## Background

A builder of handling and assembly machines needs an electric rotary module: a servo unit that bolts to a slide and turns a gripper. Its machines must turn parts to any angle, many times in the same direction, in tight rows of stations. It will take about 800 modules a year. This is a premium product: small size and accuracy come before price.

## Goals

- Output torque of 0.75 N·m continuous and 1.8 N·m peak, at up to 1,200 degrees per second, turning without end.
- Return to a taught angle within 0.01 degrees.
- One unmistakable home position per output turn, found after power-up.
- Carry 800 N radially at the output face, 200 N axially, and a tilting moment of 15 N·m while turning and 93 N·m at rest.
- A clear passage along the axis, at least 5.5 mm wide, for the gripper's air or cable.

## Constraints

- A 50 x 50 mm frame, at most 80 mm long between mounting faces and 85 mm high with its connectors; at most 600 g.
- Rear face: four M4 threads on a 30 mm square, with 7 H7 seats for centring sleeves.
- Gripper side: 33.5 h7 centring diameter; six M3 threads and two 3 mm pin holes on a 25.5 mm circle.
- Brackets also use a 49 h7 diameter at the front, and M3 corner screws on a 58 mm circle at both ends. These corner positions must stay free.
- The machine's drive supplies three-phase 230 V through a 4-pin M12 cable. It reads 5 V differential incremental and commutation signals through a 17-pin M12 cable, and a 24 V home signal through an M8 cable.
- Indoor use, IP40. No fixed cable may twist as the output turns.
- The load need not be held with the power off.

# The design

## What 93 N·m means in a 50 mm frame

The torque is small; the tilt is not. As 93 N acting 1 m ahead of the output bearing, it grows toward the rear. The passage must run through motor, gear and bearing, so rotor, gear and hub are all hollow.

| Choice | Taken | Rejected, and why |
|---|---|---|
| Drive | Small motor with 30:1 strain-wave gear | Direct drive: a 7 mm stack gives 64 mN·m, so 0.75 N·m needs 82 mm of stack, more than the whole length allowed |
| Gear | Strain wave, hollow | Two planetary stages of 5.5:1: a hollow sun of 10 mm needs a 45 mm ring, which leaves 2.5 mm a side for rim and housing |
| Output bearing | Crossed rollers | Two 30 x 42 x 7 ball bearings side by side: 93 N·m / 7 mm = 13 kN each, against about 3 kN that they bear |
| Races | Ground into hub and nose | A bought bearing adds its own rings. If they push the pitch circle from 35 to 28 mm, static tilt capacity falls to 130·(28/35)² = 83 N·m |
| Body | Two housings | One housing would bury the side screws of code disc and homing cam |

## The nose is the bearing

Thirty-six rollers, 3 mm across and bearing on 2.36 mm of race beside the grease grooves, run crossed on a 35 mm circle. Their static rating is 44·(1 − 3·cos45°/35)·36·2.36·3·cos45° = 7.4 kN. Times 17.5 mm, that is 130 N·m.

The outer ring splits at the rollers' centre plane so that they can be loaded. Tilt pushes the front half sideways with 93 N·m / 35 mm = 2.7 kN; a lip on the rear half, 1 mm long and 0.9 mm thick, is there to take it. Its root is drawn sharp: it needs a radius, and its bending stress must be calculated. Eight M2 screws of class 12.9, at about 1.5 kN each, hold the nose to the housing. They keep that face shut to about 12 kN·10 mm = 120 N·m at full preload. For 93 N·m each must keep 1.2 kN after scatter and settling, which isn't shown yet. Four more keep the bearing whole off the housing.

## A hollow bolt through the module

The gear cup must be clamped to the hub without closing the passage. A centre tube with a 6.2 mm bore does both: its flange pulls on the hub, and its M9 x 0.5 nut on the cup. At 6 kN its thinnest loaded section, 7.98 outside and 6.2 inside, sees 6,000 / 19.8 = 303 MPa, before the twist of tightening; the quenched core yields near 600. We estimate that 3.5 kN remains after settling. At the cup's face alone, 3.5 kN·0.12·5.5 mm = 2.3 N·m of friction exceeds the 1.8 N·m peak. One flat keys tube, cup and hub.

A ball bearing in the rear housing steadies the tube's far end.

## Torque and speed at the rotor

We take 60 % gear efficiency and up to 15 mN·m of seal drag.

| | Needed at the motor | Motor gives |
|---|---|---|
| Continuous | 750/(30·0.6) + 15 = 57 mN·m | 64 mN·m |
| Peak | 1,800/(30·0.6) + 15 = 115 mN·m | 140 mN·m |
| Speed | 200·30 = 6,000 rpm | to be tested at 230 V |

The rotor runs in two 12 x 18 x 4 bearings. A wave washer, about 20 N, holds it forward on the front bearing's flange. Both shaft and tube seals are springless to limit drag. There is no brake, as none is asked for.

## Thirty index pulses, one home

A 2,000-line disc on the rotor gives 2,000·4·30 = 240,000 counts per output turn, or 0.0015 degrees. Its index also comes 30 times per output turn, every 12 degrees. A steel lobe on the centre tube picks one of them: an inductive sensor with 1 mm range sees it across a 0.5 mm gap. The lobe spans three pulses, so the drive must take the first one after a chosen edge. The sensor stays set in the cover, locked by a nut below.

## Joining two housings past the wires

The bearing plate's 45 mm rim enters both housings and centres them. The corner holes belong to the customer, so four M3 x 35 screws at 4 kN each join the housings, a quarter turn apart. One opposite pair alone would let the joint lift at about 60 N·m. A screw mirrored across the top would cut through the encoder's window. One dowel prevents a wrong fit: it stands where a housing turned by a quarter or a half meets it with metal.

At this joint the static load is 93 N·1.029 m = 96 N·m. This is the weakest place in the load path; see the check.

## 230 V beside a 5 V encoder

Plugs and sensor are held in one cover on the flat top, with the wires under it. Motor leads and encoder wires have separate channels with metal between them. Where the stator's slot meets the encoder's window, a fin on its potted lead nose closes the gap.

The motor plug's leads hang in a loop in a bay 13.8 mm deep; the encoder wires fold into a trough. This slack lets the cover stand open while both harnesses are plugged. The earth lead goes to bare metal on the actuator housing. No cable crosses to the output.

## What each piece is made of

At 800 a year, most pieces are machined; only two get a mould of their own.

| Piece | Material | Process and its demands |
|---|---|---|
| Actuator housing | Aluminium A356, T6 | Gravity die cast; 1° draft in the corner reliefs, seats bored |
| Rear housing, plug cover | Aluminium 6061-T6 | Milled, red anodised; earth contacts left bare |
| Pilot ring, nose ring, output hub | 16MnCr5 | Turned, races hardened and ground; some inside corners rounded, the lip's root not yet |
| Centre tube | 16MnCr5 | Drilled and turned; seal track hardened and ground |
| Rotor shaft | C45 | Turned; flats milled in line, seats ground together |
| Bearing plate, disc hub | Aluminium 6061-T6 | Turned and milled |
| Homing cam | 11SMnPb30 | Milled |
| Encoder cap | PBT-GF30 | Injection moulded without slides |
| Encoder board | FR4 | Etched and reflowed |
| Insulating foil | PET | Die cut |

Bought: gear set, frameless motor, rollers, ball bearings, seals, code disc, wave washer, plugs and connectors, sensor, earth lug, nuts, dowels and screws.

## Building it from the middle outwards

1. Bond the stator into the actuator housing; fit the rotor, wave washer and bearing plate.
2. Press the shaft seal into the housing, the wave generator on the shaft and the tube seal into the wave generator.
3. Build the output group aside, with cup and rigid ring meshed in sight. Slide it in: its spigot enters before the wave generator meets the cup. Drive the nose screws from the rear, through notches in the plate.
4. Fit board, disc, cap and cam.
5. Add the rear housing, plug the harnesses and close the cover.

For service, cover and rear housing come off again; the tube slides out of its rear bearing. That exposes the cam and the encoder's cap.

## Check against the brief

| Target | Verdict |
|---|---|
| 0.75 and 1.8 N·m | To be tested; 57 of 64 and 115 of 140 mN·m by calculation |
| 1,200 degrees/s | To be tested |
| Endless turning, no twisting cable | Met: no stop, and no cable of the module reaches the output. A gripper's line needs a rotary feedthrough, which isn't in the model |
| 0.01 degrees | To be tested; one count is 0.0015, but the rotor's encoder can't see the gear's hysteresis and wind-up, which must be added from its maker's data |
| One home per turn | To be tested with the sensor's real switching points |
| 800 N radial, 200 N axial, 15 N·m turning | To be tested for life; the static roller rating is 7.4 kN |
| 93 N·m at rest | To be tested; bearing 130 N·m, and the housing joint stays shut to about 120 N·m, against 96 N·m there, at its full preload; it needs 3.2 of the 4 kN per screw |
| Passage 5.5 mm | Met, 6.2 |
| 50 x 50 frame, 80 long, 85 high | Met: 50 x 50, 70.5 and 76 |
| 600 g | Met, about 0.53 kg |
| Mounting faces and connectors | Met: M4 on 30 mm with 7 H7 seats; 33.5 h7, six M3 and two 3 mm holes on 25.5; 49 h7; corners free on 58; M12 with 4 and 17 pins, M8 |
| IP40 | To be tested; the cover has no gasket |
| Premium cost level | Not costed |

Weak spots, of which the first three stay open:

- **Housing joint.** With one opposite pair of M3 screws its edge would start to lift at an estimated 60 N·m in the worst direction, and stand open by about 0.002 mm at 96 N·m. The second pair doubles the clamping force, which moves the first lift to about 2·60 = 120 N·m. Before release, the joint must still be calculated with the preload that tightening scatter and settling leave: at 96 N·m it needs 96/120·4 = 3.2 kN per screw. If that can't be assured, it needs more or larger screws.
- **Nose.** The lip's root needs a radius and a stress calculation. Its eight screws must be shown to keep 1.2 kN each; if they can't, the nose needs more or larger screws.
- **Continuous torque.** The margin is 7 mN·m and rests on assumed gear and seal losses. The makers' figures must replace them; if they use up the margin, the motor's stack must grow.
- **Casting temper.** Screw preload relies on T6 from an outside heat treater, so we check the hardness of every lot on arrival.
- **Special purchases.** The gear set, the output seal, and the code disc with its read head are made to order.

design.py (build123d, millimetres) builds the pieces and their assembly, and ends with product, the parts list, where each made piece names the folder of its shop programs. Its other words: bodies: what moves as one, the first standing still; joins: how the copies of a body hold; joints: a tree, each at 0 in the pose drawn; couples: gears, screws, belts and cables; cables: drawn only; order: each copy with the way it comes from, and how far; show: about six seconds of the product at work; stands: false if it is held, hung or bolted down; mounted: what a wall, door or bench holds; part_of: the larger machine; carries: the load of its use; yearly: how many are made in a year; spec: the ratings, loads, sizes and flows of such a product; turn: leaves its place by turning; drives: what moves each axis; tools: tool points with their payload; unit: two parts of one bought reducer or screw. Part 1 of 2:

FILE: design.py
"""Electric rotary module, 50 mm frame: hollow-shaft servo motor, 30:1 strain-wave gear, crossed-roller output bearing.

The axis runs along +x from the rear mounting face; a name that ends in _X is a station on it.
Round pieces and housings are built about their own z axis, from their rear face, with their y toward the plugs.
"""
from math import cos, radians, sin, sqrt, tan

from build123d import *


# Body
SIDE = 50
CORNER_D = 66
LENGTH = 70.5
REAR_L = 32
NOSE_L = 13
HUB_PROUD = 3
REAR_LUG, FRONT_LUG = 18, 10
RELIEF, RELIEF_R, RELIEF_EDGE = 8, 4, 1.5
CAST_DRAFT = 1  # in the cast corner reliefs
CAST_STOCK, CAST_EDGE_R = 1.1, 5  # the milled flats cut through these cast rounds
BREAK, LEAD, FINE_BREAK = 0.3, 0.4, 0.2  # broken edges; lead-in of bores and spigots; edges of the cover and the rings
SLIP, GLUE, CLOSE = 0.02, 0.04, 0.01  # off the shaft's diameter: pilot, bonded seat, ground pilot of gear and bearing
BEARING_FIT, PRESS = 0.002, 0.025  # on the shaft's diameter: j5 journal, seat in the wave generator's H6 bore
SEAL_FIT, LIP_FIT, FAST_LIP_FIT = 0.2, 0.5, 0.2  # on a lip seal's diameters: rim, lip, and lip at motor speed
AXIS_Z = SIDE / 2
FRONT_X = LENGTH - NOSE_L
HOUSING_L = FRONT_X - REAR_L

# Metric threads: pitch, clearance hole, socket head's diameter, key
PITCH = {2: 0.4, 2.5: 0.45, 3: 0.5, 4: 0.7, 5: 0.5, 9: 0.5}
CLEAR = {2: 2.2, 2.5: 2.7, 3: 3.2}
HEAD = {2: 3.8, 3: 5.5}
KEY = {2: 1.5, 3: 2.5}
POINT = 140  # drill point
DOWEL_D, DOWEL_L = 2, 8  # ISO 2338 m6, in H7 holes

# Mounting faces
CORNER_PCD, CORNER_HOLE = 58, 3.4
LOCATOR_D, LOCATOR_DEPTH, LOCATOR_ANGLES = 4, 5, (135, 315)  # H7, in two front lugs
GRID, GRID_M, GRID_THREAD = 30, 4, 8  # rear grid
SLEEVE_D, SLEEVE_DEPTH = 7, 1.6  # H7 seats for 7 x 3 centring sleeves
FLANGE_PCD, FLANGE_M, FLANGE_THREAD, FLANGE_COUNT = 25.5, 3, 4, 6  # in the hub's face
PIN_D, PIN_DEPTH, PIN_SEAT_D, PIN_SEAT_DEPTH = 3, 4, 5.5, 1  # two H7 pin holes on the same circle
BORE = 6.2  # clear through the module

# Crossed-roller bearing: its races are ground into the hub and the two rings of the nose.
# A lip on the pilot ring centres the nose ring and takes its side load; the rollers are picked by grade for a light preload.
PILOT_D, PILOT_L = 49, 4.8  # h7
NOSE_D, NOSE_CHAMFER = 48, 0.6
UNDERCUT_L, UNDERCUT_DEPTH = 1.5, 0.3
LIP_BORE, LIP_L = 47.2, 1
RACE_Z = PILOT_L - LIP_L
RACE_X = FRONT_X + RACE_Z
NOSE_RING_L = NOSE_L - HUB_PROUD - RACE_Z
RACE_PCD, ROLLER_D, ROLLER_L, ROLLERS = 35, 3, 2.8, 36
VEE = ROLLER_D / sqrt(2)  # from a roller's centre to the tip of a race
VEE_RELIEF = 0.25  # half the width of the grease groove at each tip
RING_BORE, HUB_LAND_D = 35.4, 34.6
SPIGOT_D, SPIGOT_L, SPIGOT_GAP = 38, 4.5, 0.2  # it enters the housing before the cup meets the wave generator
LEDGE_BORE, LEDGE_T = 24.5, 2.9  # in the pilot ring, for the rigid spline
RING_PCD, RING_THREAD = 44, 4.8
RING_ANGLES = [quarter + side for quarter in range(0, 360, 90) for side in (-15, 15)]  # screws from the housing
TIE_ANGLES = range(0, 360, 90)  # screws that keep the bearing whole off the housing
LONG_SCREW_L, PLATE_SCREW_L, SCREW_L, SPLINE_SCREW_L, SHORT_SCREW_L = 20, 10, 8, 5, 4  # all M2
HEAD_ROOM = 4.2  # counterbore for M2
RING_SCREW_X = FRONT_X + SCREW_L - LONG_SCREW_L
OUTPUT_SEAL_D, OUTPUT_SEAL_W = 40, 2.5
QUENCH_R = 0.5  # inside corners of the hardened rings

# Output hub and centre tube. The tube is a hollow bolt: its nut clamps the cup to the hub, and one flat keys all three.
HUB_D, HUB_CHAMFER = 33.5, 0.5  # h7
HUB_L, HUB_LAND_L, HUB_ROOM_D = 11.7, 5.3, 21.8
HUB_X = LENGTH - HUB_L
RECESS_D, RECESS_DEPTH, HUB_WEB = 15, 1, 1.5  # the recess stays free for a gripper's spigot
BOSS_SEAT_DEPTH = 1
TUBE_D, TUBE_FLANGE_T, TUBE_MOUTH_D, TUBE_X = 8, 1.5, 8.4, 0.5
TUBE_SEAT_D, SEAT_FLAT_R = 10, 4.6
TUBE_M, TUBE_RELIEF_L, TUBE_NUT_AF, TUBE_NUT_T = 9, 1, 11, 3  # M9 x 0.5, drawn up to 6 kN with 8 N m
TUBE_LEAD_L = 1  # the taper that opens the lip of its seal
TUBE_L = LENGTH - RECESS_DEPTH - TUBE_X
FLAT_DEPTH = 0.3  # of the flats that clock cam, magnets, code disc and wave generator

# Strain-wave set, size 8, hollow, made to order by a gear maker: 60 teeth on the cup, 62 in the ring.
# Both are centred by faces that are ground with the output bearing's races, and mesh in sight while the cup is round.
RATIO = 30
CUP_L, CUP_BORE, CUP_WALL, CUP_TEETH_D = 13.2, 20, 0.15, 20.9
CUP_BOSS_D, CUP_BOSS_T, CUP_FLOOR_GAP = 12, 2.3, 0.7  # the small boss leaves a diaphragm 4 wide
CUP_BOSS_X = LENGTH - RECESS_DEPTH - TUBE_FLANGE_T - HUB_WEB
CUP_X = CUP_BOSS_X - CUP_L
SPLINE_D, SPLINE_BORE, SPLINE_W, SPLINE_PCD, SPLINE_SCREWS = 33, 21, 4, 28.5, 8
SPLINE_FLANGE_T, SPLINE_NOSE_D = 2.5, 24
SPLINE_X = FRONT_X - SPIGOT_L
HEAD_GROOVE_D, HEAD_GROOVE_BORE, HEAD_GROOVE_DEPTH = 36, 23, 2.2  # in the housing, for the spline's screws
WAVE_W, WAVE_HUB_D, WAVE_STROKE = 3.6, 15, 0.6  # stroke: long less short half axis
WAVE_SEAT_L, WAVE_BALLS = 4.4, 22
TUBE_SEAL_D, TUBE_SEAL_W = 12, 3  # in the wave generator: keeps the grease out of the rotor's bore and off the encoder
WAVE_L = WAVE_SEAT_L + TUBE_SEAL_W

# Frameless motor and its shaft. The stator's lead nose and the flats on the shaft fix the commutation angle.
STATOR_D, STATOR_BORE, STACK_L, STACK_X = 36, 22, 7, 37.5
WINDING_D, WINDING_BORE, WINDING_L = 33, 23, 2.5
WINDING_ROOM_D, WINDING_ROOM_L, BEARING_BOSS_D = 34.4, 3.3, 21.5
AIR_GAP, MAGNET_BORE, MAGNET_T, POLES = 0.3, 16, 1.6, 10
JOURNAL_D, BEARING_D, BEARING_W = 12, 18, 4  # 6701 ZZ
BEARING_FLANGE_D, BEARING_FLANGE_T = 19.5, 0.8  # F6701 ZZ at the front
ABUTMENT_D = 13.4  # what meets the inner rings
REAR_BEARING_X, FRONT_BEARING_X = 33.2, 45.5
BEARING_SEAT_D = BEARING_D + SLIP  # G7: the rear ring floats; the front one sits in H6
SHAFT_SEAL_D, SHAFT_SEAL_W, SEAL_TRACK_D = 19, 3, 11.95  # the bearing passes over the track without touching it
WASHER_T, WASHER_FREE, WASHER_GAP = 0.3, 1.1, 0.5  # about 20 N of preload: it holds the rotor against the gear's thrust
SHAFT_X, SHAFT_END_D, SHAFT_BORE, COLLAR_D, COLLAR_T = 23.6, 11, 8.6, 17.5, 0.6
SHAFT_END_X = CUP_X + WAVE_SEAT_L
SHAFT_L = SHAFT_END_X - SHAFT_X
LEAD_SLOT_W, LEAD_SLOT_L, LEAD_NOSE_TOP, LEAD_NOSE_PLAY = 5.4, 9.5, 21, 0.1

# Bearing plate: its rim centres both housings
PLATE_D, PLATE_RIM_T, PLATE_SUNK = 45, 5, 2
PLATE_X = REAR_L + PLATE_SUNK - PLATE_RIM_T
PLATE_L, PLATE_HOLE = 8, 15
PLATE_RECESS_D, PLATE_RECESS_DEPTH, PAD_D, PAD_H, PAD_R = 36, 1.5, 5, 0.4, 2.1
PLATE_PCD, PLATE_ANGLES, PLATE_DOWEL_ANGLE, NOTCH_W = 40.5, (45, 145, 225, 315), 210, 4.8
FOIL_D, FOIL_BORE, FOIL_T = 35.6, 22, 0.25  # insulates the plate and its screws from the winding

# Encoder. A tab of its board carries the socket up to the housing's top face.
BOARD_D, BOARD_HOLE, BOARD_T, BOARD_PCD, BOARD_ANGLES = 33, 13.5, 1, 28, (50, 170, 290)
BOARD_X = PLATE_X + PLATE_RECESS_DEPTH
TAB_Y, TAB_W, TAB_TOP, TAB_WAY_W = -5.8, 16.5, 24.3, 17
SOCKET_W, SOCKET_L, SOCKET_H, SOCKET_R, SOCKET_PITCH, PLUG_OUT = 15, 2.6, 1.75, 22.2, 0.8, 1.8  # JST SUR, 16 ways
DISC_D, DISC_BORE, DISC_T, TRACK_R = 26, 14, 0.3, 10.7
DISC_HUB_X, DISC_HUB_D, DISC_HUB_T, DISC_HUB_L, DISC_SCREW_L = 23.4, 18, 3.4, 4.4, 3
CAP_X, CAP_D, CAP_L, CAP_WALL, CAP_HOLE, CAP_DRAFT = 24.1, 35.8, 6.1, 1, DISC_HUB_D + 1, 1
CAP_EAR_T, CAP_EAR_W, CAP_EARS_D = 1, 5.4, 44.2

# Homing. The sensor is set in the cover on a depth gauge and locked by a nut from below, so its gap outlasts a service.
SENSOR_X, SENSOR_TOP, SENSOR_D, SENSOR_BARREL_L = 21, 76, 6.5, 17.5
SENSOR_M, SENSOR_L, SENSOR_GAP = 5, 38, 0.5  # M5 x 0.5
SENSOR_NUT_AF, SENSOR_NUT_T, NUT_ROOM_D, NUT_ROOM_DEPTH, SENSOR_HOLE = 7, 2.5, 8.4, 2.8, 5.5
CAM_X, CAM_T, CAM_HUB_D, CAM_SCREW_L = 18.7, 4, 15, 3
LOBE_W, LOBE_BLEND = 8, 4  # its edges lie midway between two index pulses
LOBE_R = SENSOR_TOP - SENSOR_L - AXIS_Z - SENSOR_GAP

# Rear housing
PILOT_DEPTH, ROOM_D, ROOM_X, ROOM_ROOF, ROOM_R = 3.3, 44.8, 17.5, 19, 6
WELL_D, WELL_X, WELL_ROOF = 34, 7, 10
TAIL_BEARING_D, TAIL_BEARING_W, TAIL_BEARING_X = 16, 5, 1.5  # 688 ZZ; the tube slides in it, so the housing comes off
TAIL_SEAT_D, TAIL_SHOULDER_D, TAIL_MOUTH_D = TAIL_BEARING_D + SLIP, 15, 17  # G7, bonded
JOIN_PCD, JOIN_ANGLES, JOIN_DOWEL_ANGLE = 50, (60, 150, 240, 330), 35  # the dowel meets metal in a housing that is turned by a quarter or a half
JOIN_M, JOIN_SCREW_L, JOIN_GRIP, JOIN_HEAD_ROOM = 3, 35, 6.5, 5.7  # drawn up to 4 kN each

# Wire ways under the cover, along and across the module. A wall parts the 230 V side from the encoder's all the way.
WAY_R, WINDOW_X, WINDOW_DEPTH = 2.5, 26.3, 9.5  # the window holds the board's tab
WINDOW_NEAR, WINDOW_FAR = TAB_Y - TAB_WAY_W / 2, TAB_Y + TAB_WAY_W / 2
TROUGH_X, TROUGH_FAR, TROUGH_DEPTH = 3.5, -5.2, 5  # holds the fold of the encoder's wires
TRENCH_Y, TRENCH_W, TRENCH_DEPTH, BED_DEPTH = 7.5, 5.6, 4, 3  # for the motor's leads, in the rear and the actuator housing
TRENCH_NEAR, TRENCH_FAR = TRENCH_Y - TRENCH_W / 2, TRENCH_Y + TRENCH_W / 2
INLINE_X, INLINE_L, INLINE_W, INLINE_H, INLINE_OUT, INLINE_PITCH = 18.7, 8, 5.2, 6.6, 3, 2  # the leads' connector
NEST_L, NEST_DEPTH, NEST_R = 10.6, 5, 2  # it lies in this nest
BAY_L, BAY_W, BAY_DEPTH, BAY_R = 11, 7.8, 13.8, 3  # holds the service loop of the motor plug's leads
BAY_X = INLINE_X - INLINE_OUT - BAY_L

# Plug cover
COVER_L, TONGUE_W, TONGUE_T, TONGUE_CORNER = 53.3, 31, 3, 1.5
TOWER_L, TOWER_W, TOWER_H, TOWER_CORNER, TOWER_BLEND = 21, 43, 9, 6, 4
TOWER_NOTCH, TOWER_NOTCH_R, TOWER_EDGE_R = 6, 3, 2
PLUG_X, PLUG_Y, PLUG_TOP = 10, 10.5, 75.5
COVER_SCREW_X, COVER_SCREW_Y, TOWER_SCREW_X = 50.3, 12.5, 3.4
COVER_SINK_D, COVER_HEAD_D = 5.5, 4.7  # ISO 14581 M2.5
COVER_SCREW_L, TOWER_SCREW_L = 8, 14
HEAD_SUNK = (COVER_SINK_D - COVER_HEAD_D) / 2
PANEL_T, PLUG_ROOM_D, SENSOR_SINK_D = 2.5, 18, 5.4
CHANNEL_DEPTH = 2
MOTOR_CHANNEL = [(PLUG_X, TRENCH_NEAR), (36, TRENCH_NEAR), (36, -3.5), (51, -3.5), (51, 6), (47, TRENCH_FAR), (PLUG_X, TRENCH_FAR)]
ENCODER_CHANNEL = [(PLUG_X, WINDOW_NEAR), (REAR_L, WINDOW_NEAR), (REAR_L, WINDOW_FAR), (WINDOW_X, WINDOW_FAR), (WINDOW_X, -1), (22, TROUGH_FAR), (PLUG_X, TROUGH_FAR)]
EARTH_X, EARTH_SCREW_L, LUG_T, LUG_L, LUG_ANGLE = 47, 5, 0.4, 8, 125

# M12 x 1 panel plugs to IEC 61076-2-101, rear mounted by a Pg9 thread; they come with their wires, joined inside the shell
PG9_D, PG9_PITCH, PG9_FLATS, PG9_L = 15.2, 1.41, 13.8, 8.2
NUT_AF, NUT_T, NUT_TURN = 18, 2.8, -4
M12_D, M12_CORE, M12_BORE, RIM_D, RIM_T, PIN_SUNK = 12, 10.8, 8.3, 10.4, 1.2, 2.3
M12_BLEND = 0.8
INSERT_D, INSERT_Z, PLUG_FLANGE_D, PLUG_FLANGE_T, PIN_TAIL = 9.4, 6, 17.5, 1.5, 4
M8_BORE, M8_PIN_D, M8_PIN_SUNK = 5.7, 1, 0.5  # the sensor's plug
M8_DEPTH, M8_INSERT_T = 6, 2
PANEL_Z = SIDE + TOWER_H - PANEL_T
PLUG_L = PLUG_TOP - PANEL_Z

LOW = (Align.CENTER, Align.CENTER, Align.MIN)
HIGH = (Align.CENTER, Align.CENTER, Align.MAX)


def polar(diameter, angles):
    return [(diameter / 2 * cos(radians(a)), diameter / 2 * sin(radians(a))) for a in angles]


def evenly(count, start=0):
    return [start + 360 * k / count for k in range(count)]


def at(points, z):
    return [(x, y, z) for x, y in points]


CORNER_HOLES = polar(CORNER_PCD, evenly(4, 45))
GRID_HOLES = [(x * GRID / 2, y * GRID / 2) for x, y in ((1, 1), (-1, 1), (-1, -1), (1, -1))]
RING_HOLES = polar(RING_PCD, RING_ANGLES)
TIE_HOLES = polar(RING_PCD, TIE_ANGLES)
FLANGE_HOLES = polar(FLANGE_PCD, evenly(FLANGE_COUNT, 90))
PIN_HOLES = polar(FLANGE_PCD, evenly(2))
SPLINE_HOLES = polar(SPLINE_PCD, evenly(SPLINE_SCREWS, 180 / SPLINE_SCREWS))
PLATE_HOLES = polar(PLATE_PCD, PLATE_ANGLES)
PLATE_DOWEL = polar(PLATE_PCD, [PLATE_DOWEL_ANGLE])
CAP_HOLES = polar(PLATE_PCD, evenly(2))
BOARD_HOLES = polar(BOARD_PCD, BOARD_ANGLES)
BOARD_FACE_HOLES = [(-x, y) for x, y in BOARD_HOLES]  # on the board, which faces the rear
JOIN_HOLES = polar(JOIN_PCD, JOIN_ANGLES)
JOIN_DOWEL = polar(JOIN_PCD, [JOIN_DOWEL_ANGLE])
COVER_HOLES = [(COVER_SCREW_X, -COVER_SCREW_Y), (COVER_SCREW_X, COVER_SCREW_Y)]
PLUGS = [(PLUG_X, -PLUG_Y), (PLUG_X, PLUG_Y)]
MOTOR_PINS = polar(5, evenly(4, 270))
SENSOR_PINS = polar(3.4, (-90, 0, 90))
ENCODER_PINS = polar(6.3, evenly(11, 150)) + polar(3.3, evenly(5, 150)) + [(0, 0)]

# Depths of the blind threads: one and a half to two pitches past the screw's tip
JOIN_THREAD = JOIN_GRIP + 1
PLATE_THREAD = PLATE_SCREW_L - PLATE_RIM_T + 0.8
COVER_THREAD = COVER_SCREW_L + HEAD_SUNK - TONGUE_T + 0.9
EARTH_THREAD = EARTH_SCREW_L - LUG_T + 0.7
JOIN_DOWEL_DEPTH = DOWEL_L / 2 + 0.3


def drill_depth(size, thread, point=POINT):
    """Full-diameter depth of the core hole under a blind thread; a flat drill is for thin walls."""
    return thread + (2 if point < 180 else 1.5) * PITCH[size]


def half_section(points, rounded=()):
    """A turned piece's half section through (radius, z) points, some of which may be rounded for the quench."""
    with BuildSketch(Plane.XZ) as section:
        Polygon(*points, align=None)
        for corner in rounded:
            fillet(section.vertices().sort_by_distance(corner)[0], QUENCH_R)
    return section.sketch


def d_outline(diameter, flat, radius=0):
    """A circle cut by one flat at y = flat, which may be below the axis; its two corners may be rounded."""
    with BuildSketch() as outline:
        Circle(diameter / 2)
        with Locations((0, flat)):
            Rectangle(diameter, diameter, align=(Align.CENTER, Align.MIN if flat > 0 else Align.MAX), mode=Mode.SUBTRACT)
        if radius:
            fillet(outline.vertices().filter_by_position(Axis.Y, flat - 0.01, flat + 0.01), radius)
    return outline.sketch


def way_outline(start, end, near, far, radius=WAY_R):
    """A pocket in a top face, along and across the module."""
    with BuildSketch() as outline:
        with Locations((start, near)):
            RectangleRounded(end - start, far - near, radius, align=Align.MIN)
    return outline.sketch


def drilling(diameter, depth, point=POINT):
    """What a drill takes, from z = 0 down."""
    tip = diameter / 2 / tan(radians(point / 2)) if point < 180 else 0
    with BuildPart() as hole:
        revolve(half_section([(0, 0), (diameter / 2, 0), (diameter / 2, -depth), (0, -depth - tip)]), Axis.Z)
    return hole.part


def tapping(size, thread, point=POINT):
    """A blind tapped hole, from z = 0 down."""
    with BuildPart() as hole:
        add(drilling(size - PITCH[size], drill_depth(size, thread, point), point))
        Cylinder(size / 2, thread, align=HIGH)
    return hole.part


def reaming(diameter, depth, point=POINT):
    """A blind reamed hole with its lead-in, from z = 0 down."""
    with BuildPart() as hole:
        add(drilling(diameter - 0.2, depth + 0.6, point))
        Cylinder(diameter / 2, depth, align=HIGH)
        Cone(diameter / 2, diameter / 2 + BREAK, BREAK, align=HIGH)
    return hole.part


def from_rear(points, z=0):
    """Places for holes that go in along +z."""
    return [Location((x, y, z), (180, 0, 0)) for x, y in points]


def from_top(points, rear_x):
    """Places for holes in a housing's top face, given along and across the module."""
    return [Location((y, SIDE / 2, x - rear_x), (-90, 0, 0)) for x, y in points]


def top_face(rear_x):
    """A housing's top face, with x along and y across the module."""
    return Plane((0, SIDE / 2, -rear_x), x_dir=(0, 0, 1), z_dir=(0, 1, 0))


def body_outline():
    with BuildSketch() as outline:
        Rectangle(SIDE, SIDE)
        Circle(CORNER_D / 2, mode=Mode.INTERSECT)
    return outline.sketch


def waist_outline(relief=RELIEF, side=SIDE, edge=RELIEF_EDGE, rounded=False):
    """The section between the lugs: a square less four corner reliefs."""
    wall = SIDE / 2 - relief
    with BuildSketch() as outline:
        Rectangle(side, 2 * wall)
        Rectangle(2 * wall, side)
        fillet([v for v in outline.vertices() if max(abs(v.X), abs(v.Y)) < wall + 0.01], RELIEF_R)
        outer = [v for v in outline.vertices() if max(abs(v.X), abs(v.Y)) > side / 2 - 0.01]
        fillet(outer, edge) if rounded else chamfer(outer, edge)
    return outline.sketch


# The rear housing's pockets have flat roofs, which leave metal for the wire ways
ROOM, WELL = d_outline(ROOM_D, ROOM_ROOF, ROOM_R), d_outline(WELL_D, WELL_ROOF, ROOM_R)
OPEN_X = REAR_L + 2 * WAY_R  # where a way that is open to the front ends
WINDOW = way_outline(WINDOW_X, OPEN_X, WINDOW_NEAR, WINDOW_FAR)
TROUGH = way_outline(TROUGH_X, OPEN_X, WINDOW_NEAR, TROUGH_FAR)
TRENCH = way_outline(PLUG_X, OPEN_X, TRENCH_NEAR, TRENCH_FAR, NEST_R)
NEST = way_outline(INLINE_X + (INLINE_L - NEST_L) / 2, INLINE_X + (INLINE_L + NEST_L) / 2, TRENCH_NEAR, TRENCH_FAR, NEST_R)
BAY = way_outline(BAY_X, BAY_X + BAY_L, TRENCH_FAR - BAY_W, TRENCH_FAR, BAY_R)


def make_rear_housing():
    with BuildPart() as housing:
        extrude(body_outline(), REAR_LUG)
        chamfer(housing.edges().group_by(Axis.Z)[0], BREAK)
        extrude(Plane.XY.offset(REAR_LUG) * waist_outline(), REAR_L - REAR_LUG)
        chamfer(housing.edges().group_by(Axis.Z)[-1], BREAK)
        # Pilot, pockets and the seat of the tube's bearing
        revolve(half_section([
            (0, 0), (TAIL_MOUTH_D / 2, 0), (TAIL_SHOULDER_D / 2, (TAIL_MOUTH_D - TAIL_SHOULDER_D) / 2), (TAIL_SHOULDER_D / 2, TAIL_BEARING_X),
            (TAIL_SEAT_D / 2, TAIL_BEARING_X), (TAIL_SEAT_D / 2, WELL_X - LEAD), (TAIL_SEAT_D / 2 + LEAD, WELL_X), (TAIL_SEAT_D / 2 + LEAD, REAR_L - PILOT_DEPTH),
            (PLATE_D / 2, REAR_L - PILOT_DEPTH), (PLATE_D / 2, REAR_L - BREAK), (PLATE_D / 2 + BREAK, REAR_L), (0, REAR_L)]), Axis.Z, mode=Mode.SUBTRACT)
        for outline, x in ((WELL, WELL_X), (ROOM, ROOM_X)):
            extrude(Plane.XY.offset(x) * outline, REAR_L - x, mode=Mode.SUBTRACT)
        # Mounting holes
        with Locations(*at(CORNER_HOLES, REAR_LUG)):
            Hole(CORNER_HOLE / 2, REAR_LUG)
        with Locations(*from_rear(GRID_HOLES)):
            add(tapping(GRID_M, GRID_THREAD), mode=Mode.SUBTRACT)
            Hole(SLEEVE_D / 2, SLEEVE_DEPTH)
        # Screws and dowel to the actuator
        with Locations(*from_rear(JOIN_HOLES)):
            CounterBoreHole(CLEAR[JOIN_M] / 2, JOIN_HEAD_ROOM / 2, REAR_L + JOIN_GRIP - JOIN_SCREW_L)
        with Locations(*at(JOIN_DOWEL, REAR_L)):
            add(reaming(DOWEL_D, JOIN_DOWEL_DEPTH), mode=Mode.SUBTRACT)
        # Under the cover: wire ways, room for the sensor and its nut, and a screw thread
        for outline, depth in ((WINDOW, WINDOW_DEPTH), (TROUGH, TROUGH_DEPTH), (TRENCH, TRENCH_DEPTH), (NEST, NEST_DEPTH), (BAY, BAY_DEPTH)):
            extrude(top_face(0) * outline, -depth, mode=Mode.SUBTRACT)
        with Locations(*from_top([(SENSOR_X, 0)], 0)):
            CounterBoreHole(SENSOR_HOLE / 2, NUT_ROOM_D / 2, NUT_ROOM_DEPTH, SIDE / 2 - ROOM_ROOF + 1)
        with Locations(*from_top([(TOWER_SCREW_X, 0)], 0)):
            add(tapping(2.5, COVER_THREAD), mode=Mode.SUBTRACT)
    return housing.part


# The actuator housing's bores as (radius, z), from each face to the seat of the front bearing
STACK_SEAT_Z = STACK_X + STACK_L - REAR_L
BOSS_Z = FRONT_BEARING_X + BEARING_FLANGE_T - REAR_L
SPIGOT_Z = HOUSING_L - SPIGOT_L - SPIGOT_GAP
SEAL_Z = SPIGOT_Z - SHAFT_SEAL_W
MOTOR_BORES = [
    (PLATE_D / 2 + BREAK, 0), (PLATE_D / 2, BREAK), (PLATE_D / 2, PLATE_SUNK), (STATOR_D / 2 + LEAD, PLATE_SUNK), (STATOR_D / 2, PLATE_SUNK + LEAD),
    (STATOR_D / 2, STACK_SEAT_Z), (WINDING_ROOM_D / 2, STACK_SEAT_Z), (WINDING_ROOM_D / 2, BOSS_Z), (BEARING_D / 2 + BREAK, BOSS_Z), (BEARING_D / 2, BOSS_Z + BREAK)]
GEAR_BORES = [
    (SPIGOT_D / 2 + QUENCH_R, HOUSING_L), (SPIGOT_D / 2, HOUSING_L - QUENCH_R), (SPIGOT_D / 2, SPIGOT_Z), (SHAFT_SEAL_D / 2 + LEAD, SPIGOT_Z),
    (SHAFT_SEAL_D / 2, SPIGOT_Z - LEAD), (SHAFT_SEAL_D / 2, SEAL_Z), (BEARING_D / 2, SEAL_Z)]
LEAD_SLOT_DEPTH = (SIDE - STATOR_D) / 2 + 1
LEAD_SLOT = Pos(REAR_L, 0) * SlotOverall(2 * LEAD_SLOT_L, LEAD_SLOT_W)
LEAD_BED = way_outline(REAR_L - 2 * WAY_R, REAR_L + LEAD_SLOT_L, -LEAD_SLOT_W / 2, TRENCH_FAR, LEAD_SLOT_W / 2)
WAIST_L = HOUSING_L - FRONT_LUG
WAIST_TAPER = WAIST_L * tan(radians(CAST_DRAFT))
TIE_HEAD_DEPTH = 2.4


def cast_waist(start):
    """The waist as cast, from z = start to the front lugs."""
    with BuildPart() as waist:
        loft([Plane.XY.offset(z) * waist_outline(RELIEF - draft, SIDE + 2 * (CAST_STOCK + draft), CAST_EDGE_R, rounded=True)
              for z, draft in ((start, 0), (WAIST_L, WAIST_TAPER))], ruled=True)
    return waist.part


def make_actuator_housing():
    with BuildPart() as housing:
        add(cast_waist(0))
        Box(SIDE, SIDE, HOUSING_L, align=LOW, mode=Mode.INTERSECT)
        extrude(Plane.XY.offset(WAIST_L) * body_outline(), FRONT_LUG)
        chamfer(housing.edges().group_by(Axis.Z)[-1], BREAK)
        # Seats for plate, stator, bearing, seal and nose; grooves for the winding and the spline's screws
        revolve(half_section([(0, 0), *MOTOR_BORES, *GEAR_BORES[::-1], (0, HOUSING_L)]), Axis.Z, mode=Mode.SUBTRACT)
        for outside, inside, start, end in ((WINDING_ROOM_D, BEARING_BOSS_D, BOSS_Z, STACK_SEAT_Z + WINDING_ROOM_L), (HEAD_GROOVE_D, HEAD_GROOVE_BORE, SPIGOT_Z, SPIGOT_Z - HEAD_GROOVE_DEPTH)):
            with BuildSketch(Plane.XY.offset(start)):
                Circle(outside / 2)
                Circle(inside / 2, mode=Mode.SUBTRACT)
            extrude(amount=end - start, mode=Mode.SUBTRACT)
        # Front lugs
        with Locations(*at(CORNER_HOLES, HOUSING_L)):
            Hole(CORNER_HOLE / 2, FRONT_LUG)
        with Locations(*at(polar(CORNER_PCD, LOCATOR_ANGLES), HOUSING_L)):
            add(reaming(LOCATOR_D, LOCATOR_DEPTH), mode=Mode.SUBTRACT)
        # Screws of the nose
        with Locations(*from_rear(RING_HOLES)):
            CounterBoreHole(CLEAR[2] / 2, HEAD_ROOM / 2, RING_SCREW_X - REAR_L)
        with Locations(*at(TIE_HOLES, HOUSING_L)):
            Hole(HEAD_ROOM / 2, TIE_HEAD_DEPTH)
        # Threads and dowel holes for the plate and the rear housing
        for screws, size, depth, dowel, z in ((PLATE_HOLES, 2, PLATE_THREAD, PLATE_DOWEL, PLATE_SUNK), (JOIN_HOLES, JOIN_M, JOIN_THREAD, JOIN_DOWEL, 0)):
            with Locations(*from_rear(screws, z)):
                add(tapping(size, depth), mode=Mode.SUBTRACT)
            with Locations(*from_rear(dowel, z)):
                add(reaming(DOWEL_D, DOWEL_L / 2), mode=Mode.SUBTRACT)
        # Under the cover: the slot that clocks the stator, the bed of its leads, earth thread and screw threads
        for outline, depth in ((LEAD_SLOT, LEAD_SLOT_DEPTH), (LEAD_BED, BED_DEPTH)):
            extrude(top_face(REAR_L) * outline, -depth, mode=Mode.SUBTRACT)
        with Locations(*from_top([(EARTH_X, 0)], REAR_L)):
            add(tapping(2.5, EARTH_THREAD), mode=Mode.SUBTRACT)
        with Locations(*from_top(COVER_HOLES, REAR_L)):
            add(tapping(2.5, COVER_THREAD), mode=Mode.SUBTRACT)
    return housing.part


def tower_outline(blend=False):
    """Two octagons side by side; with blend, the tongue is joined to them."""
    side, shoulder = TOWER_W / 2, TOWER_W / 2 - TOWER_CORNER
    if blend:
        front = [(COVER_L - TONGUE_CORNER, TONGUE_W / 2), (COVER_L, TONGUE_W / 2 - TONGUE_CORNER)]
    else:
        front = [(TOWER_L, TOWER_NOTCH)]
    half = [(0, shoulder), (TOWER_CORNER, side), (TOWER_L - TOWER_CORNER, side), (TOWER_L, shoulder), *front]
    notch = [] if blend else [(TOWER_L - TOWER_NOTCH, 0)]
    with BuildSketch() as outline:
        Polygon(*[(x, -y) for x, y in half], *notch, *half[::-1], align=None)
        corners = outline.vertices().filter_by_position(Axis.X, TOWER_L - 0.1, TOWER_L + 0.1)
        fillet(corners, TOWER_BLEND if blend else TOWER_EDGE_R)
        if not blend:
            fillet(outline.vertices().filter_by_position(Axis.Y, -0.1, 0.1), TOWER_NOTCH_R)
    return outline.sketch


def channel_outline(corners):
    with BuildSketch() as outline:
        Polygon(*corners, align=None)
        fillet(outline.vertices(), WAY_R)
    return outline.sketch


def pg9_outline(play=0.0):
    """The plug's neck: its two flats keep it from turning."""
    with BuildSketch() as outline:
        Circle((PG9_D + play) / 2)
        Rectangle(PG9_FLATS + play, 2 * PG9_D, mode=Mode.INTERSECT)
    return outline.sketch


PLUG_PLAY = 0.2


def make_plug_cover():
    with BuildPart() as cover:
        for outline, height in ((tower_outline(blend=True), TONGUE_T), (tower_outline(), TOWER_H)):
            extrude(outline, height)
            chamfer(cover.edges().group_by(Axis.Z)[-1], FINE_BREAK)
        # Rooms for the plugs' flanges, and a channel each for the motor's leads and the encoder's wires
        with Locations(*PLUGS):
            Cylinder(PLUG_ROOM_D / 2, TOWER_H - PANEL_T, align=LOW, mode=Mode.SUBTRACT)
        for corners in (MOTOR_CHANNEL, ENCODER_CHANNEL):
            extrude(channel_outline(corners), CHANNEL_DEPTH, dir=(0, 0, 1), mode=Mode.SUBTRACT)
        with BuildSketch():
            with Locations(*PLUGS):
                add(pg9_outline(PLUG_PLAY))
        extrude(amount=TOWER_H, mode=Mode.SUBTRACT)
        with Locations((SENSOR_X, 0, TONGUE_T)):  # M5 x 0.5
            CounterSinkHole(SENSOR_M / 2, SENSOR_SINK_D / 2, counter_sink_angle=90)
        with Locations(*at(COVER_HOLES, TONGUE_T), (TOWER_SCREW_X, 0, TOWER_H)):
            CounterSinkHole(CLEAR[2.5] / 2, COVER_SINK_D / 2, counter_sink_angle=90)
    return cover.part


# Half sections of the turned pieces as (radius, z)
RACE_R = RACE_PCD / 2
RACE_TIP_R = RACE_R + VEE - VEE_RELIEF  # where an outer race ends at the grease groove
RACE_DEPTH = RACE_R + VEE - RING_BORE / 2
SEAL_SEAT_Z = NOSE_RING_L - OUTPUT_SEAL_W
STEP_R, STEP_L = (LIP_BORE - CLOSE) / 2, LIP_L + 0.1  # the seam closes before the lip's end does
NOSE_RING_OUTSIDE = [
    (STEP_R - FINE_BREAK, 0), (STEP_R, FINE_BREAK), (STEP_R, STEP_L), (NOSE_D / 2, STEP_L), (NOSE_D / 2, NOSE_RING_L - NOSE_CHAMFER), (NOSE_D / 2 - NOSE_CHAMFER, NOSE_RING_L)]
NOSE_RING_SEAT = [(OUTPUT_SEAL_D / 2 + BREAK, NOSE_RING_L), (OUTPUT_SEAL_D / 2, NOSE_RING_L - BREAK), (OUTPUT_SEAL_D / 2, SEAL_SEAT_Z), (RING_BORE / 2, SEAL_SEAT_Z)]
OUTER_RACE = [(RACE_R + VEE, 0), (RACE_R + VEE, VEE_RELIEF), (RACE_TIP_R, VEE_RELIEF), (RING_BORE / 2, RACE_DEPTH)]  # from the seam


def make_nose_ring():
    with BuildPart() as ring:
        revolve(half_section([*NOSE_RING_OUTSIDE, *NOSE_RING_SEAT, *OUTER_RACE[::-1]], [NOSE_RING_SEAT[2]]), Axis.Z)
        with Locations(*from_rear(RING_HOLES + TIE_HOLES)):
            add(tapping(2, RING_THREAD, point=180), mode=Mode.SUBTRACT)
    return ring.part


SPIGOT_R = (SPIGOT_D - CLOSE) / 2
LEDGE_Z = SPLINE_FLANGE_T - SPIGOT_L
PILOT_SPIGOT = [(SPIGOT_R - BREAK, -SPIGOT_L), (SPIGOT_R, BREAK - SPIGOT_L), (SPIGOT_R, 0)]
PILOT_OUTSIDE = [
    (PILOT_D / 2 - UNDERCUT_DEPTH, 0), (PILOT_D / 2 - UNDERCUT_DEPTH, UNDERCUT_L - 0.6), (PILOT_D / 2, UNDERCUT_L), (PILOT_D / 2, PILOT_L - FINE_BREAK), (PILOT_D / 2 - FINE_BREAK, PILOT_L)]
PILOT_LIP = [(LIP_BORE / 2 + FINE_BREAK, PILOT_L), (LIP_BORE / 2, PILOT_L - FINE_BREAK), (LIP_BORE / 2, RACE_Z)]
PILOT_RACE = [(r, RACE_Z - z) for r, z in OUTER_RACE]
PILOT_LEDGE = [(RING_BORE / 2, LEDGE_Z + LEDGE_T), (LEDGE_BORE / 2, LEDGE_Z + LEDGE_T)]
SPLINE_SEAT = [(SPLINE_D / 2 + BREAK, -SPIGOT_L), (SPLINE_D / 2, BREAK - SPIGOT_L), (SPLINE_D / 2, LEDGE_Z), (LEDGE_BORE / 2, LEDGE_Z)]


def make_pilot_ring():
    with BuildPart() as ring:
        revolve(half_section([*PILOT_SPIGOT, *PILOT_OUTSIDE, *PILOT_LIP, *PILOT_RACE, *PILOT_LEDGE, *SPLINE_SEAT[::-1]],
                             [PILOT_SPIGOT[2], PILOT_OUTSIDE[1], PILOT_LEDGE[0], SPLINE_SEAT[2]]), Axis.Z)
        with Locations(*at(RING_HOLES + TIE_HOLES, RACE_Z)):
            Hole(CLEAR[2] / 2)
        with Locations(*at(SPLINE_HOLES, LEDGE_Z + LEDGE_T)):  # M2
            Hole(1, LEDGE_T)
    return ring.part


HUB_RACE_Z = RACE_X - HUB_X
HUB_VEE_W = HUB_LAND_D / 2 - RACE_R + VEE  # half the groove's width at the land
HUB_ROOT_R = RACE_R - VEE + VEE_RELIEF
HUB_BOSS_Z = CUP_BOSS_X - HUB_X
INNER_RACE = [
    (HUB_LAND_D / 2, HUB_RACE_Z - HUB_VEE_W), (HUB_ROOT_R, HUB_RACE_Z - VEE_RELIEF), (RACE_R - VEE, HUB_RACE_Z - VEE_RELIEF),
    (RACE_R - VEE, HUB_RACE_Z + VEE_RELIEF), (HUB_ROOT_R, HUB_RACE_Z + VEE_RELIEF), (HUB_LAND_D / 2, HUB_RACE_Z + HUB_VEE_W)]
HUB_NOSE = [(HUB_LAND_D / 2, HUB_LAND_L), (HUB_D / 2, HUB_LAND_L + (HUB_LAND_D - HUB_D) / 2), (HUB_D / 2, HUB_L - HUB_CHAMFER), (HUB_D / 2 - HUB_CHAMFER, HUB_L)]
HUB_RECESS = [(RECESS_D / 2 + BREAK, HUB_L), (RECESS_D / 2, HUB_L - BREAK), (RECESS_D / 2, HUB_BOSS_Z + HUB_WEB)]
HUB_ROOM = [
    (HUB_ROOM_D / 2 + LEAD, 0), (HUB_ROOM_D / 2, LEAD), (HUB_ROOM_D / 2, HUB_BOSS_Z - BOSS_SEAT_DEPTH), (CUP_BOSS_D / 2 + BREAK, HUB_BOSS_Z - BOSS_SEAT_DEPTH),
    (CUP_BOSS_D / 2, HUB_BOSS_Z - BOSS_SEAT_DEPTH + BREAK), (CUP_BOSS_D / 2, HUB_BOSS_Z)]


def make_output_hub():
    with BuildPart() as hub:
        revolve(half_section([
            (HUB_LAND_D / 2 - BREAK, 0), (HUB_LAND_D / 2, BREAK), *INNER_RACE, *HUB_NOSE, *HUB_RECESS, (0, HUB_BOSS_Z + HUB_WEB), (0, HUB_BOSS_Z), *HUB_ROOM[::-1]],
            [HUB_ROOM[2], HUB_RECESS[2]]), Axis.Z)
        extrude(d_outline(TUBE_SEAT_D, -SEAT_FLAT_R), HUB_L, mode=Mode.SUBTRACT)
        chamfer(hub.faces().sort_by_distance((TUBE_SEAT_D / 2 + 1, 0, HUB_BOSS_Z + HUB_WEB))[0].inner_wires()[0].edges(), FINE_BREAK)
        with Locations(*at(FLANGE_HOLES, HUB_L)):
            add(tapping(FLANGE_M, FLANGE_THREAD), mode=Mode.SUBTRACT)
        with Locations(*at(PIN_HOLES, HUB_L)):
            add(reaming(PIN_D, PIN_DEPTH), mode=Mode.SUBTRACT)
            Hole(PIN_SEAT_D / 2, PIN_SEAT_DEPTH)
    return hub.part


def flat_cutter(flat, start, end):
    """What is milled off a shaft at y = flat, from z = start to end."""
    with BuildPart() as cutter:
        with Locations((0, flat, start)):
            Box(MAGNET_BORE, 1, end - start, align=(Align.CENTER, Align.MIN if flat > 0 else Align.MAX, Align.MIN))
    return cutter.part


TUBE_R, TUBE_SEAT_R, TUBE_FLANGE_R = (TUBE_D - SLIP) / 2, (TUBE_SEAT_D - SLIP) / 2, RECESS_D / 2 - QUENCH_R
TUBE_NUT_X = CUP_BOSS_X - CUP_BOSS_T - TUBE_NUT_T
TUBE_THREAD_Z, TUBE_RELIEF_Z = TUBE_NUT_X - FINE_BREAK - TUBE_X, TUBE_NUT_X + TUBE_NUT_T - TUBE_X
TUBE_SEAT_Z, TUBE_FLANGE_Z = TUBE_RELIEF_Z + TUBE_RELIEF_L, TUBE_L - TUBE_FLANGE_T
TUBE_SHANK = [(TUBE_R - LEAD, 0), (TUBE_R, TUBE_LEAD_L), (TUBE_R, TUBE_THREAD_Z)]
TUBE_THREAD = [(TUBE_M / 2, TUBE_THREAD_Z + TUBE_M / 2 - TUBE_R), (TUBE_M / 2, TUBE_RELIEF_Z)]
TUBE_RELIEF = [(TUBE_R, TUBE_RELIEF_Z), (TUBE_R, TUBE_SEAT_Z)]
TUBE_HEAD = [(TUBE_SEAT_R - FINE_BREAK, TUBE_SEAT_Z), (TUBE_SEAT_R, TUBE_SEAT_Z + FINE_BREAK), (TUBE_SEAT_R, TUBE_FLANGE_Z), (TUBE_FLANGE_R, TUBE_FLANGE_Z), (TUBE_FLANGE_R, TUBE_L)]
CAM_FLAT_R = TUBE_D / 2 - FLAT_DEPTH
# Its flats as (y, from, to): the cam stops against the end of the first
TUBE_FLATS = [(SLIP / 2 - CAM_FLAT_R, 0, CAM_X + CAM_T - TUBE_X), (SLIP / 2 - SEAT_FLAT_R, TUBE_SEAT_Z, TUBE_FLANGE_Z)]


def make_centre_tube():
    with BuildPart() as tube:
        revolve(half_section([(0, 0), *TUBE_SHANK, *TUBE_THREAD, *TUBE_RELIEF, *TUBE_HEAD, (0, TUBE_L)]), Axis.Z)
        with Locations((0, 0, TUBE_L)):
            CounterSinkHole(BORE / 2, TUBE_MOUTH_D / 2, counter_sink_angle=90)
        for flat in TUBE_FLATS:
            add(flat_cutter(*flat), mode=Mode.SUBTRACT)
    return tube.part


END_R, JOURNAL_R, MAGNET_R = (SHAFT_END_D - SLIP) / 2, (JOURNAL_D + BEARING_FIT) / 2, (MAGNET_BORE - GLUE) / 2
WAVE_SEAT_R, SEAL_TRACK_R = (SHAFT_END_D + PRESS) / 2, SEAL_TRACK_D / 2
SEAL_TRACK_X = FRONT_BEARING_X + BEARING_W + 0.5
SHAFT_TAIL = [(r, x - SHAFT_X) for r, x in (  # from the rear end to the magnets' collar
    (END_R - BREAK, SHAFT_X), (END_R, SHAFT_X + BREAK), (END_R, DISC_HUB_X + DISC_HUB_L), (JOURNAL_R - 0.2, DISC_HUB_X + DISC_HUB_L),
    (JOURNAL_R, DISC_HUB_X + DISC_HUB_L + LEAD), (JOURNAL_R, REAR_BEARING_X + BEARING_W), (ABUTMENT_D / 2, REAR_BEARING_X + BEARING_W),
    (ABUTMENT_D / 2, STACK_X), (MAGNET_R - BREAK, STACK_X), (MAGNET_R, STACK_X + BREAK), (MAGNET_R, STACK_X + STACK_L), (COLLAR_D / 2, STACK_X + STACK_L))]

SHAFT_NOSE = [(r, x - SHAFT_X) for r, x in (  # from the front end to the collar
    (WAVE_SEAT_R - BREAK, SHAFT_END_X), (WAVE_SEAT_R, SHAFT_END_X - BREAK), (WAVE_SEAT_R, CUP_X), (SEAL_TRACK_R - 0.2, CUP_X), (SEAL_TRACK_R, CUP_X - 0.5),
    (SEAL_TRACK_R, SEAL_TRACK_X), (JOURNAL_R, SEAL_TRACK_X - BREAK), (JOURNAL_R, FRONT_BEARING_X), (ABUTMENT_D / 2, FRONT_BEARING_X),
    (ABUTMENT_D / 2, STACK_X + STACK_L + COLLAR_T), (COLLAR_D / 2, STACK_X + STACK_L + COLLAR_T))]
FLAT_R, MAGNET_FLAT_R, DISC_FLAT_R = (d / 2 - FLAT_DEPTH for d in (SHAFT_END_D, MAGNET_BORE, DISC_BORE))
# Its flats as (y, from, to), all in line: for disc hub, magnet ring and wave generator
SHAFT_FLATS = [
    (FLAT_R - SLIP / 2, 0, DISC_HUB_X + DISC_HUB_L - SHAFT_X), (MAGNET_FLAT_R - GLUE / 2, STACK_X - SHAFT_X, STACK_X + STACK_L - SHAFT_X),
    (FLAT_R, SHAFT_L - WAVE_SEAT_L, SHAFT_L)]


def make_rotor_shaft():
    with BuildPart() as shaft:
        revolve(half_section([(SHAFT_BORE / 2, 0), *SHAFT_TAIL, *SHAFT_NOSE[::-1], (SHAFT_BORE / 2, SHAFT_L)]), Axis.Z)
        for flat in SHAFT_FLATS:
            add(flat_cutter(*flat), mode=Mode.SUBTRACT)
    return shaft.part


PLATE_R = (PLATE_D - SLIP) / 2
PLATE_SEAT_Z = REAR_BEARING_X - WASHER_GAP - PLATE_X
PLATE_OUTSIDE = [  # from the front
    (BEARING_BOSS_D / 2, PLATE_L), (BEARING_BOSS_D / 2, PLATE_RIM_T), (PLATE_R - BREAK, PLATE_RIM_T), (PLATE_R, PLATE_RIM_T - BREAK), (PLATE_R, BREAK), (PLATE_R - BREAK, 0)]
PLATE_RECESS = [(PLATE_RECESS_D / 2 + BREAK, 0), (PLATE_RECESS_D / 2, BREAK), (PLATE_RECESS_D / 2, PLATE_RECESS_DEPTH), (PLATE_HOLE / 2, PLATE_RECESS_DEPTH)]
PLATE_SEAT = [(BEARING_SEAT_D / 2 + LEAD, PLATE_L), (BEARING_SEAT_D / 2, PLATE_L - LEAD), (BEARING_SEAT_D / 2, PLATE_SEAT_Z), (PLATE_HOLE / 2, PLATE_SEAT_Z)]
TAB_WAY = way_outline(WINDOW_NEAR, WINDOW_FAR, PLATE_HOLE / 2, PLATE_D / 2 + 2 * PAD_R, PAD_R)  # through the plate's rim and the cap's skirt


def pad_relief_outline():
    """What is milled from under the board; three pads stay as its spacers."""
    with BuildSketch() as outline:
        Circle(BOARD_D / 2 + 0.5)
        with Locations(*[Rot(0, 0, a) * Pos(BOARD_PCD / 2 + PAD_D / 2, 0) for a in BOARD_ANGLES]):
            SlotCenterToCenter(PAD_D, PAD_D, mode=Mode.SUBTRACT)
        fillet([v for v in outline.vertices() if Vector(v).length > BOARD_D / 2 + 0.4 and abs(v.Y) > 0.1], PAD_R)
    return outline.sketch


def make_bearing_plate():
    with BuildPart() as plate:
        revolve(half_section([*PLATE_OUTSIDE, *PLATE_RECESS, *PLATE_SEAT[::-1]]), Axis.Z)
        for outline in (pad_relief_outline(), TAB_WAY):
            extrude(outline, PLATE_RECESS_DEPTH + PAD_H, mode=Mode.SUBTRACT)
        with BuildSketch():  # a key reaches the nose's screws through these notches
            with Locations(*[Rot(0, 0, a) * Pos((RING_PCD + NOTCH_W) / 2, 0) for a in RING_ANGLES]):
                SlotCenterToCenter(NOTCH_W, NOTCH_W)
        extrude(amount=PLATE_RIM_T, mode=Mode.SUBTRACT)
        with Locations(*from_rear(PLATE_HOLES)):
            Hole(CLEAR[2] / 2)
        with Locations(*from_rear(PLATE_DOWEL)):
            Hole(DOWEL_D / 2)
        with Locations(*from_rear(CAP_HOLES + BOARD_HOLES)):  # M2
            Hole(1)
    return plate.part


def make_insulating_foil():
    return make_ring(FOIL_BORE, FOIL_D, FOIL_T)


DISC_SEAT, DISC_HUB_BORE = d_outline(DISC_BORE - GLUE, DISC_FLAT_R - GLUE / 2), d_outline(SHAFT_END_D, FLAT_R)


def make_disc_hub():
    with BuildPart() as hub:
        Cylinder(DISC_HUB_D / 2, DISC_HUB_T, align=LOW)
        extrude(DISC_SEAT, DISC_HUB_L)
        extrude(DISC_HUB_BORE, DISC_HUB_L, mode=Mode.SUBTRACT)
        chamfer(hub.edges().group_by(Axis.Z)[-1], FINE_BREAK)
        with Locations(Location((0, DISC_HUB_D / 2, DISC_HUB_T / 2), (-90, 0, 0))):  # M2 set screw
            Hole(1, DISC_HUB_D / 2)
    return hub.part


def lobe_outline():
    """The homing cam's hub with one lobe toward +y."""
    with BuildSketch() as outline:
        Circle(LOBE_R)
        Rectangle(LOBE_W, 2 * LOBE_R, align=(Align.CENTER, Align.MIN), mode=Mode.INTERSECT)
        Circle(CAM_HUB_D / 2)
        fillet(outline.vertices().filter_by_position(Axis.Y, 1, CAM_HUB_D / 2), LOBE_BLEND)
    return outline.sketch


CAM_BORE = d_outline(TUBE_D, -CAM_FLAT_R)


def make_homing_cam():
    with BuildPart() as cam:
        extrude(lobe_outline(), CAM_T)
        extrude(CAM_BORE, CAM_T, mode=Mode.SUBTRACT)
        with Locations(Location((0, -CAM_HUB_D / 2, CAM_T / 2), (90, 0, 0))):  # M2.5 set screw
            Hole(1.25, CAM_HUB_D / 2)
    return cam.part


CAP_EAR_Z = PLATE_X - CAP_X  # the ears' seat, and the mould's parting
CAP_TAPER = CAP_EAR_Z * tan(radians(CAP_DRAFT))
CAP_INSIDE = [(0, CAP_WALL), (CAP_D / 2 - CAP_WALL - CAP_TAPER - 0.5, CAP_WALL), (CAP_D / 2 - CAP_WALL - CAP_TAPER, CAP_WALL + 0.5), (CAP_D / 2 - CAP_WALL, CAP_L)]
CAP_OUTSIDE = [(0, 0), (CAP_D / 2 - CAP_TAPER - 1, 0), (CAP_D / 2 - CAP_TAPER, 1), (CAP_D / 2, CAP_EAR_Z), (CAP_D / 2, CAP_L)]


def make_encoder_cap():
    with BuildPart() as cap:
        revolve(half_section([*CAP_OUTSIDE, (0, CAP_L)]), Axis.Z)
        with BuildSketch(Plane.XY.offset(CAP_EAR_Z)):
            SlotCenterToCenter(PLATE_PCD, CAP_EAR_W)
            Circle(CAP_EARS_D / 2, mode=Mode.INTERSECT)
        extrude(amount=-CAP_EAR_T)
        revolve(half_section([*CAP_INSIDE, (0, CAP_L)]), Axis.Z, mode=Mode.SUBTRACT)
        Hole(CAP_HOLE / 2)
        with BuildSketch():  # the ears are forks for the screws
            with PolarLocations((PLATE_PCD + CLEAR[2]) / 2, len(CAP_HOLES)):
                SlotCenterToCenter(CLEAR[2], CLEAR[2])
        extrude(amount=CAP_L, mode=Mode.SUBTRACT)
        extrude(Plane.XY.offset(CAP_EAR_Z) * TAB_WAY, CAP_L, mode=Mode.SUBTRACT)
    return cap.part


def board_outline():
    """Seen from the rear, on the side of its parts."""
    with BuildSketch() as outline:
        Circle(BOARD_D / 2)
        with Locations((-TAB_Y, 0)):
            Rectangle(TAB_W, TAB_TOP, align=(Align.CENTER, Align.MIN))
        fillet(outline.vertices().filter_by_position(Axis.Y, 1, TAB_TOP - 1), 1)
        Circle(BOARD_HOLE / 2, mode=Mode.SUBTRACT)
    return outline.sketch


def make_encoder_board():
    with BuildPart() as board:
        extrude(board_outline(), BOARD_T)
        with Locations(*BOARD_FACE_HOLES):
            Hole(CLEAR[2] / 2)
    return board.part


# Bought pieces


def make_ring(bore, outside, width):
    with BuildPart() as ring:
        Cylinder(outside / 2, width, align=LOW)
        Hole(bore / 2)
    return ring.part


def make_outer_ring(land, outside, width, flanged=False):
    """A ball bearing's outer ring, balls and shields as one solid."""
    lip = outside / 2 - (outside - land) / 5
    with BuildPart() as ring:
        revolve(half_section([(land / 2, 0.3), (lip, 0.3), (lip, 0), (outside / 2, 0), (outside / 2, width), (lip, width), (lip, width - 0.3), (land / 2, width - 0.3)]), Axis.Z)
        if flanged:
            add(make_ring(2 * lip, BEARING_FLANGE_D, BEARING_FLANGE_T))
    return ring.part


def make_lip_seal(shaft, outside, width, fit):
    """At its free size. Its lip points to z = 0."""
    inner, outer = shaft / 2, (outside + SEAL_FIT) / 2
    with BuildPart() as seal:
        revolve(half_section([
            (outer - QUENCH_R, 0), (outer, QUENCH_R), (outer, width), (inner + 0.4, width), (inner + 0.4, width / 2), (inner - fit / 2, 0.7), (inner + 0.3, 0.3), (inner + 1, 0.3),
            (inner + 1.1, width - 0.8), (outer - 0.8, width - 0.8), (outer - 0.8, 0)]), Axis.Z)
    return seal.part


def make_wave_washer():
    """Three waves at their free height, about the middle of the gap that it presses in."""
    rise = (WASHER_FREE - WASHER_T) / 2
    rims = [Edge.make_spline([Vector(*p, (WASHER_GAP - WASHER_T) / 2 + rise * cos(radians(3 * a))) for p, a in zip(polar(d, evenly(24)), evenly(24))], periodic=True)
            for d in (BEARING_D - 2.2, BEARING_D - 0.2)]
    with BuildPart() as washer:
        add(Solid.extrude(Face.make_surface_from_curves(*rims), (0, 0, WASHER_T)))
    return washer.part


def make_roller():
    with BuildPart() as roller:
        Cylinder(ROLLER_D / 2, ROLLER_L)
        chamfer(roller.edges().filter_by(GeomType.CIRCLE), 0.15)
    return roller.part


LEAD_NOSE = Pos(REAR_L, 0) * SlotOverall(2 * LEAD_SLOT_L - LEAD_NOSE_PLAY, LEAD_SLOT_W - LEAD_NOSE_PLAY)


def make_stator():
    """Its potted lead nose is its key. A fin on the nose closes the slot toward the encoder's window."""
    rear, fin_end = -WINDING_L, REAR_L + LEAD_NOSE_PLAY - STACK_X
    root, fin_foot, fin_top = WINDING_D / 2 - 0.5, PLATE_D / 2 + 2 * LEAD_NOSE_PLAY, SIDE / 2 - LEAD_NOSE_PLAY
    with BuildPart() as nose:
        with BuildSketch(Plane.YZ):
            Polygon((root, rear), (fin_foot, rear), (fin_foot, fin_end), (fin_top, fin_end), (fin_top, rear + 1), (LEAD_NOSE_TOP, rear + 1), (LEAD_NOSE_TOP, STACK_L), (root, STACK_L), align=None)
        extrude(amount=LEAD_SLOT_W, both=True)
        extrude(top_face(STACK_X) * LEAD_NOSE, -SIDE / 2, mode=Mode.INTERSECT)
    with BuildPart() as stator:
        Cylinder((STATOR_D - GLUE) / 2, STACK_L, align=LOW)
        Hole(STATOR_BORE / 2)
        with Locations((0, 0, -WINDING_L), (0, 0, STACK_L)):  # potted winding ends
            add(make_ring(WINDING_BORE, WINDING_D, WINDING_L))
        add(nose.part)
    return stator.part


def make_magnet_ring():
    """The flat in its bore lies under the gap where a north pole begins."""
    outside = STATOR_BORE - 2 * AIR_GAP
    with BuildPart() as rotor:
        Cylinder(outside / 2, STACK_L, align=LOW)
        extrude(d_outline(MAGNET_BORE, MAGNET_FLAT_R), STACK_L, mode=Mode.SUBTRACT)
        with PolarLocations(outside / 2, POLES, 90):  # gaps between the magnets on their support ring
            Box(2 * MAGNET_T, 0.4, STACK_L, align=LOW, mode=Mode.SUBTRACT)
    return rotor.part


def make_code_disc():
    with BuildPart() as disc:
        Cylinder(DISC_D / 2, DISC_T, align=LOW)
        extrude(d_outline(DISC_BORE, DISC_FLAT_R), DISC_T, mode=Mode.SUBTRACT)
    return disc.part


def make_circular_spline():
    with BuildPart() as spline:
        Cylinder((SPLINE_D - CLOSE) / 2, SPLINE_FLANGE_T, align=LOW)
        chamfer(spline.edges().sort_by(Axis.Z)[-1], QUENCH_R)
        Cylinder(SPLINE_NOSE_D / 2, SPLINE_W, align=LOW)
        Hole(SPLINE_BORE / 2)
        chamfer(spline.edges().filter_by(GeomType.CIRCLE).filter_by(lambda edge: abs(2 * edge.radius - SPLINE_BORE) < 0.01), BREAK)
        with Locations(*SPLINE_HOLES):
            Hole(CLEAR[2] / 2)
    return spline.part


def make_flexspline():
    """Drawn round and without its teeth, like the rigid spline."""
    inner, outer, boss = CUP_BORE / 2, CUP_BORE / 2 + CUP_WALL, (CUP_BOSS_D - CLOSE) / 2
    floor = CUP_L - BOSS_SEAT_DEPTH - CUP_FLOOR_GAP
    with BuildPart() as cup:
        revolve(half_section([
            (inner, LEAD), (inner + FINE_BREAK, 0), (CUP_TEETH_D / 2 - 0.1, 0), (CUP_TEETH_D / 2, FINE_BREAK), (CUP_TEETH_D / 2, WAVE_W), (outer, WAVE_W + 0.5), (outer, floor),
            (boss, floor), (boss, CUP_L - FINE_BREAK), (boss - FINE_BREAK, CUP_L), (0, CUP_L), (0, CUP_L - CUP_BOSS_T), (boss, CUP_L - CUP_BOSS_T),
            (boss, floor - CUP_WALL), (inner, floor - CUP_WALL)]), Axis.Z)
        extrude(d_outline(TUBE_SEAT_D, -SEAT_FLAT_R), CUP_L, mode=Mode.SUBTRACT)
    return cup.part
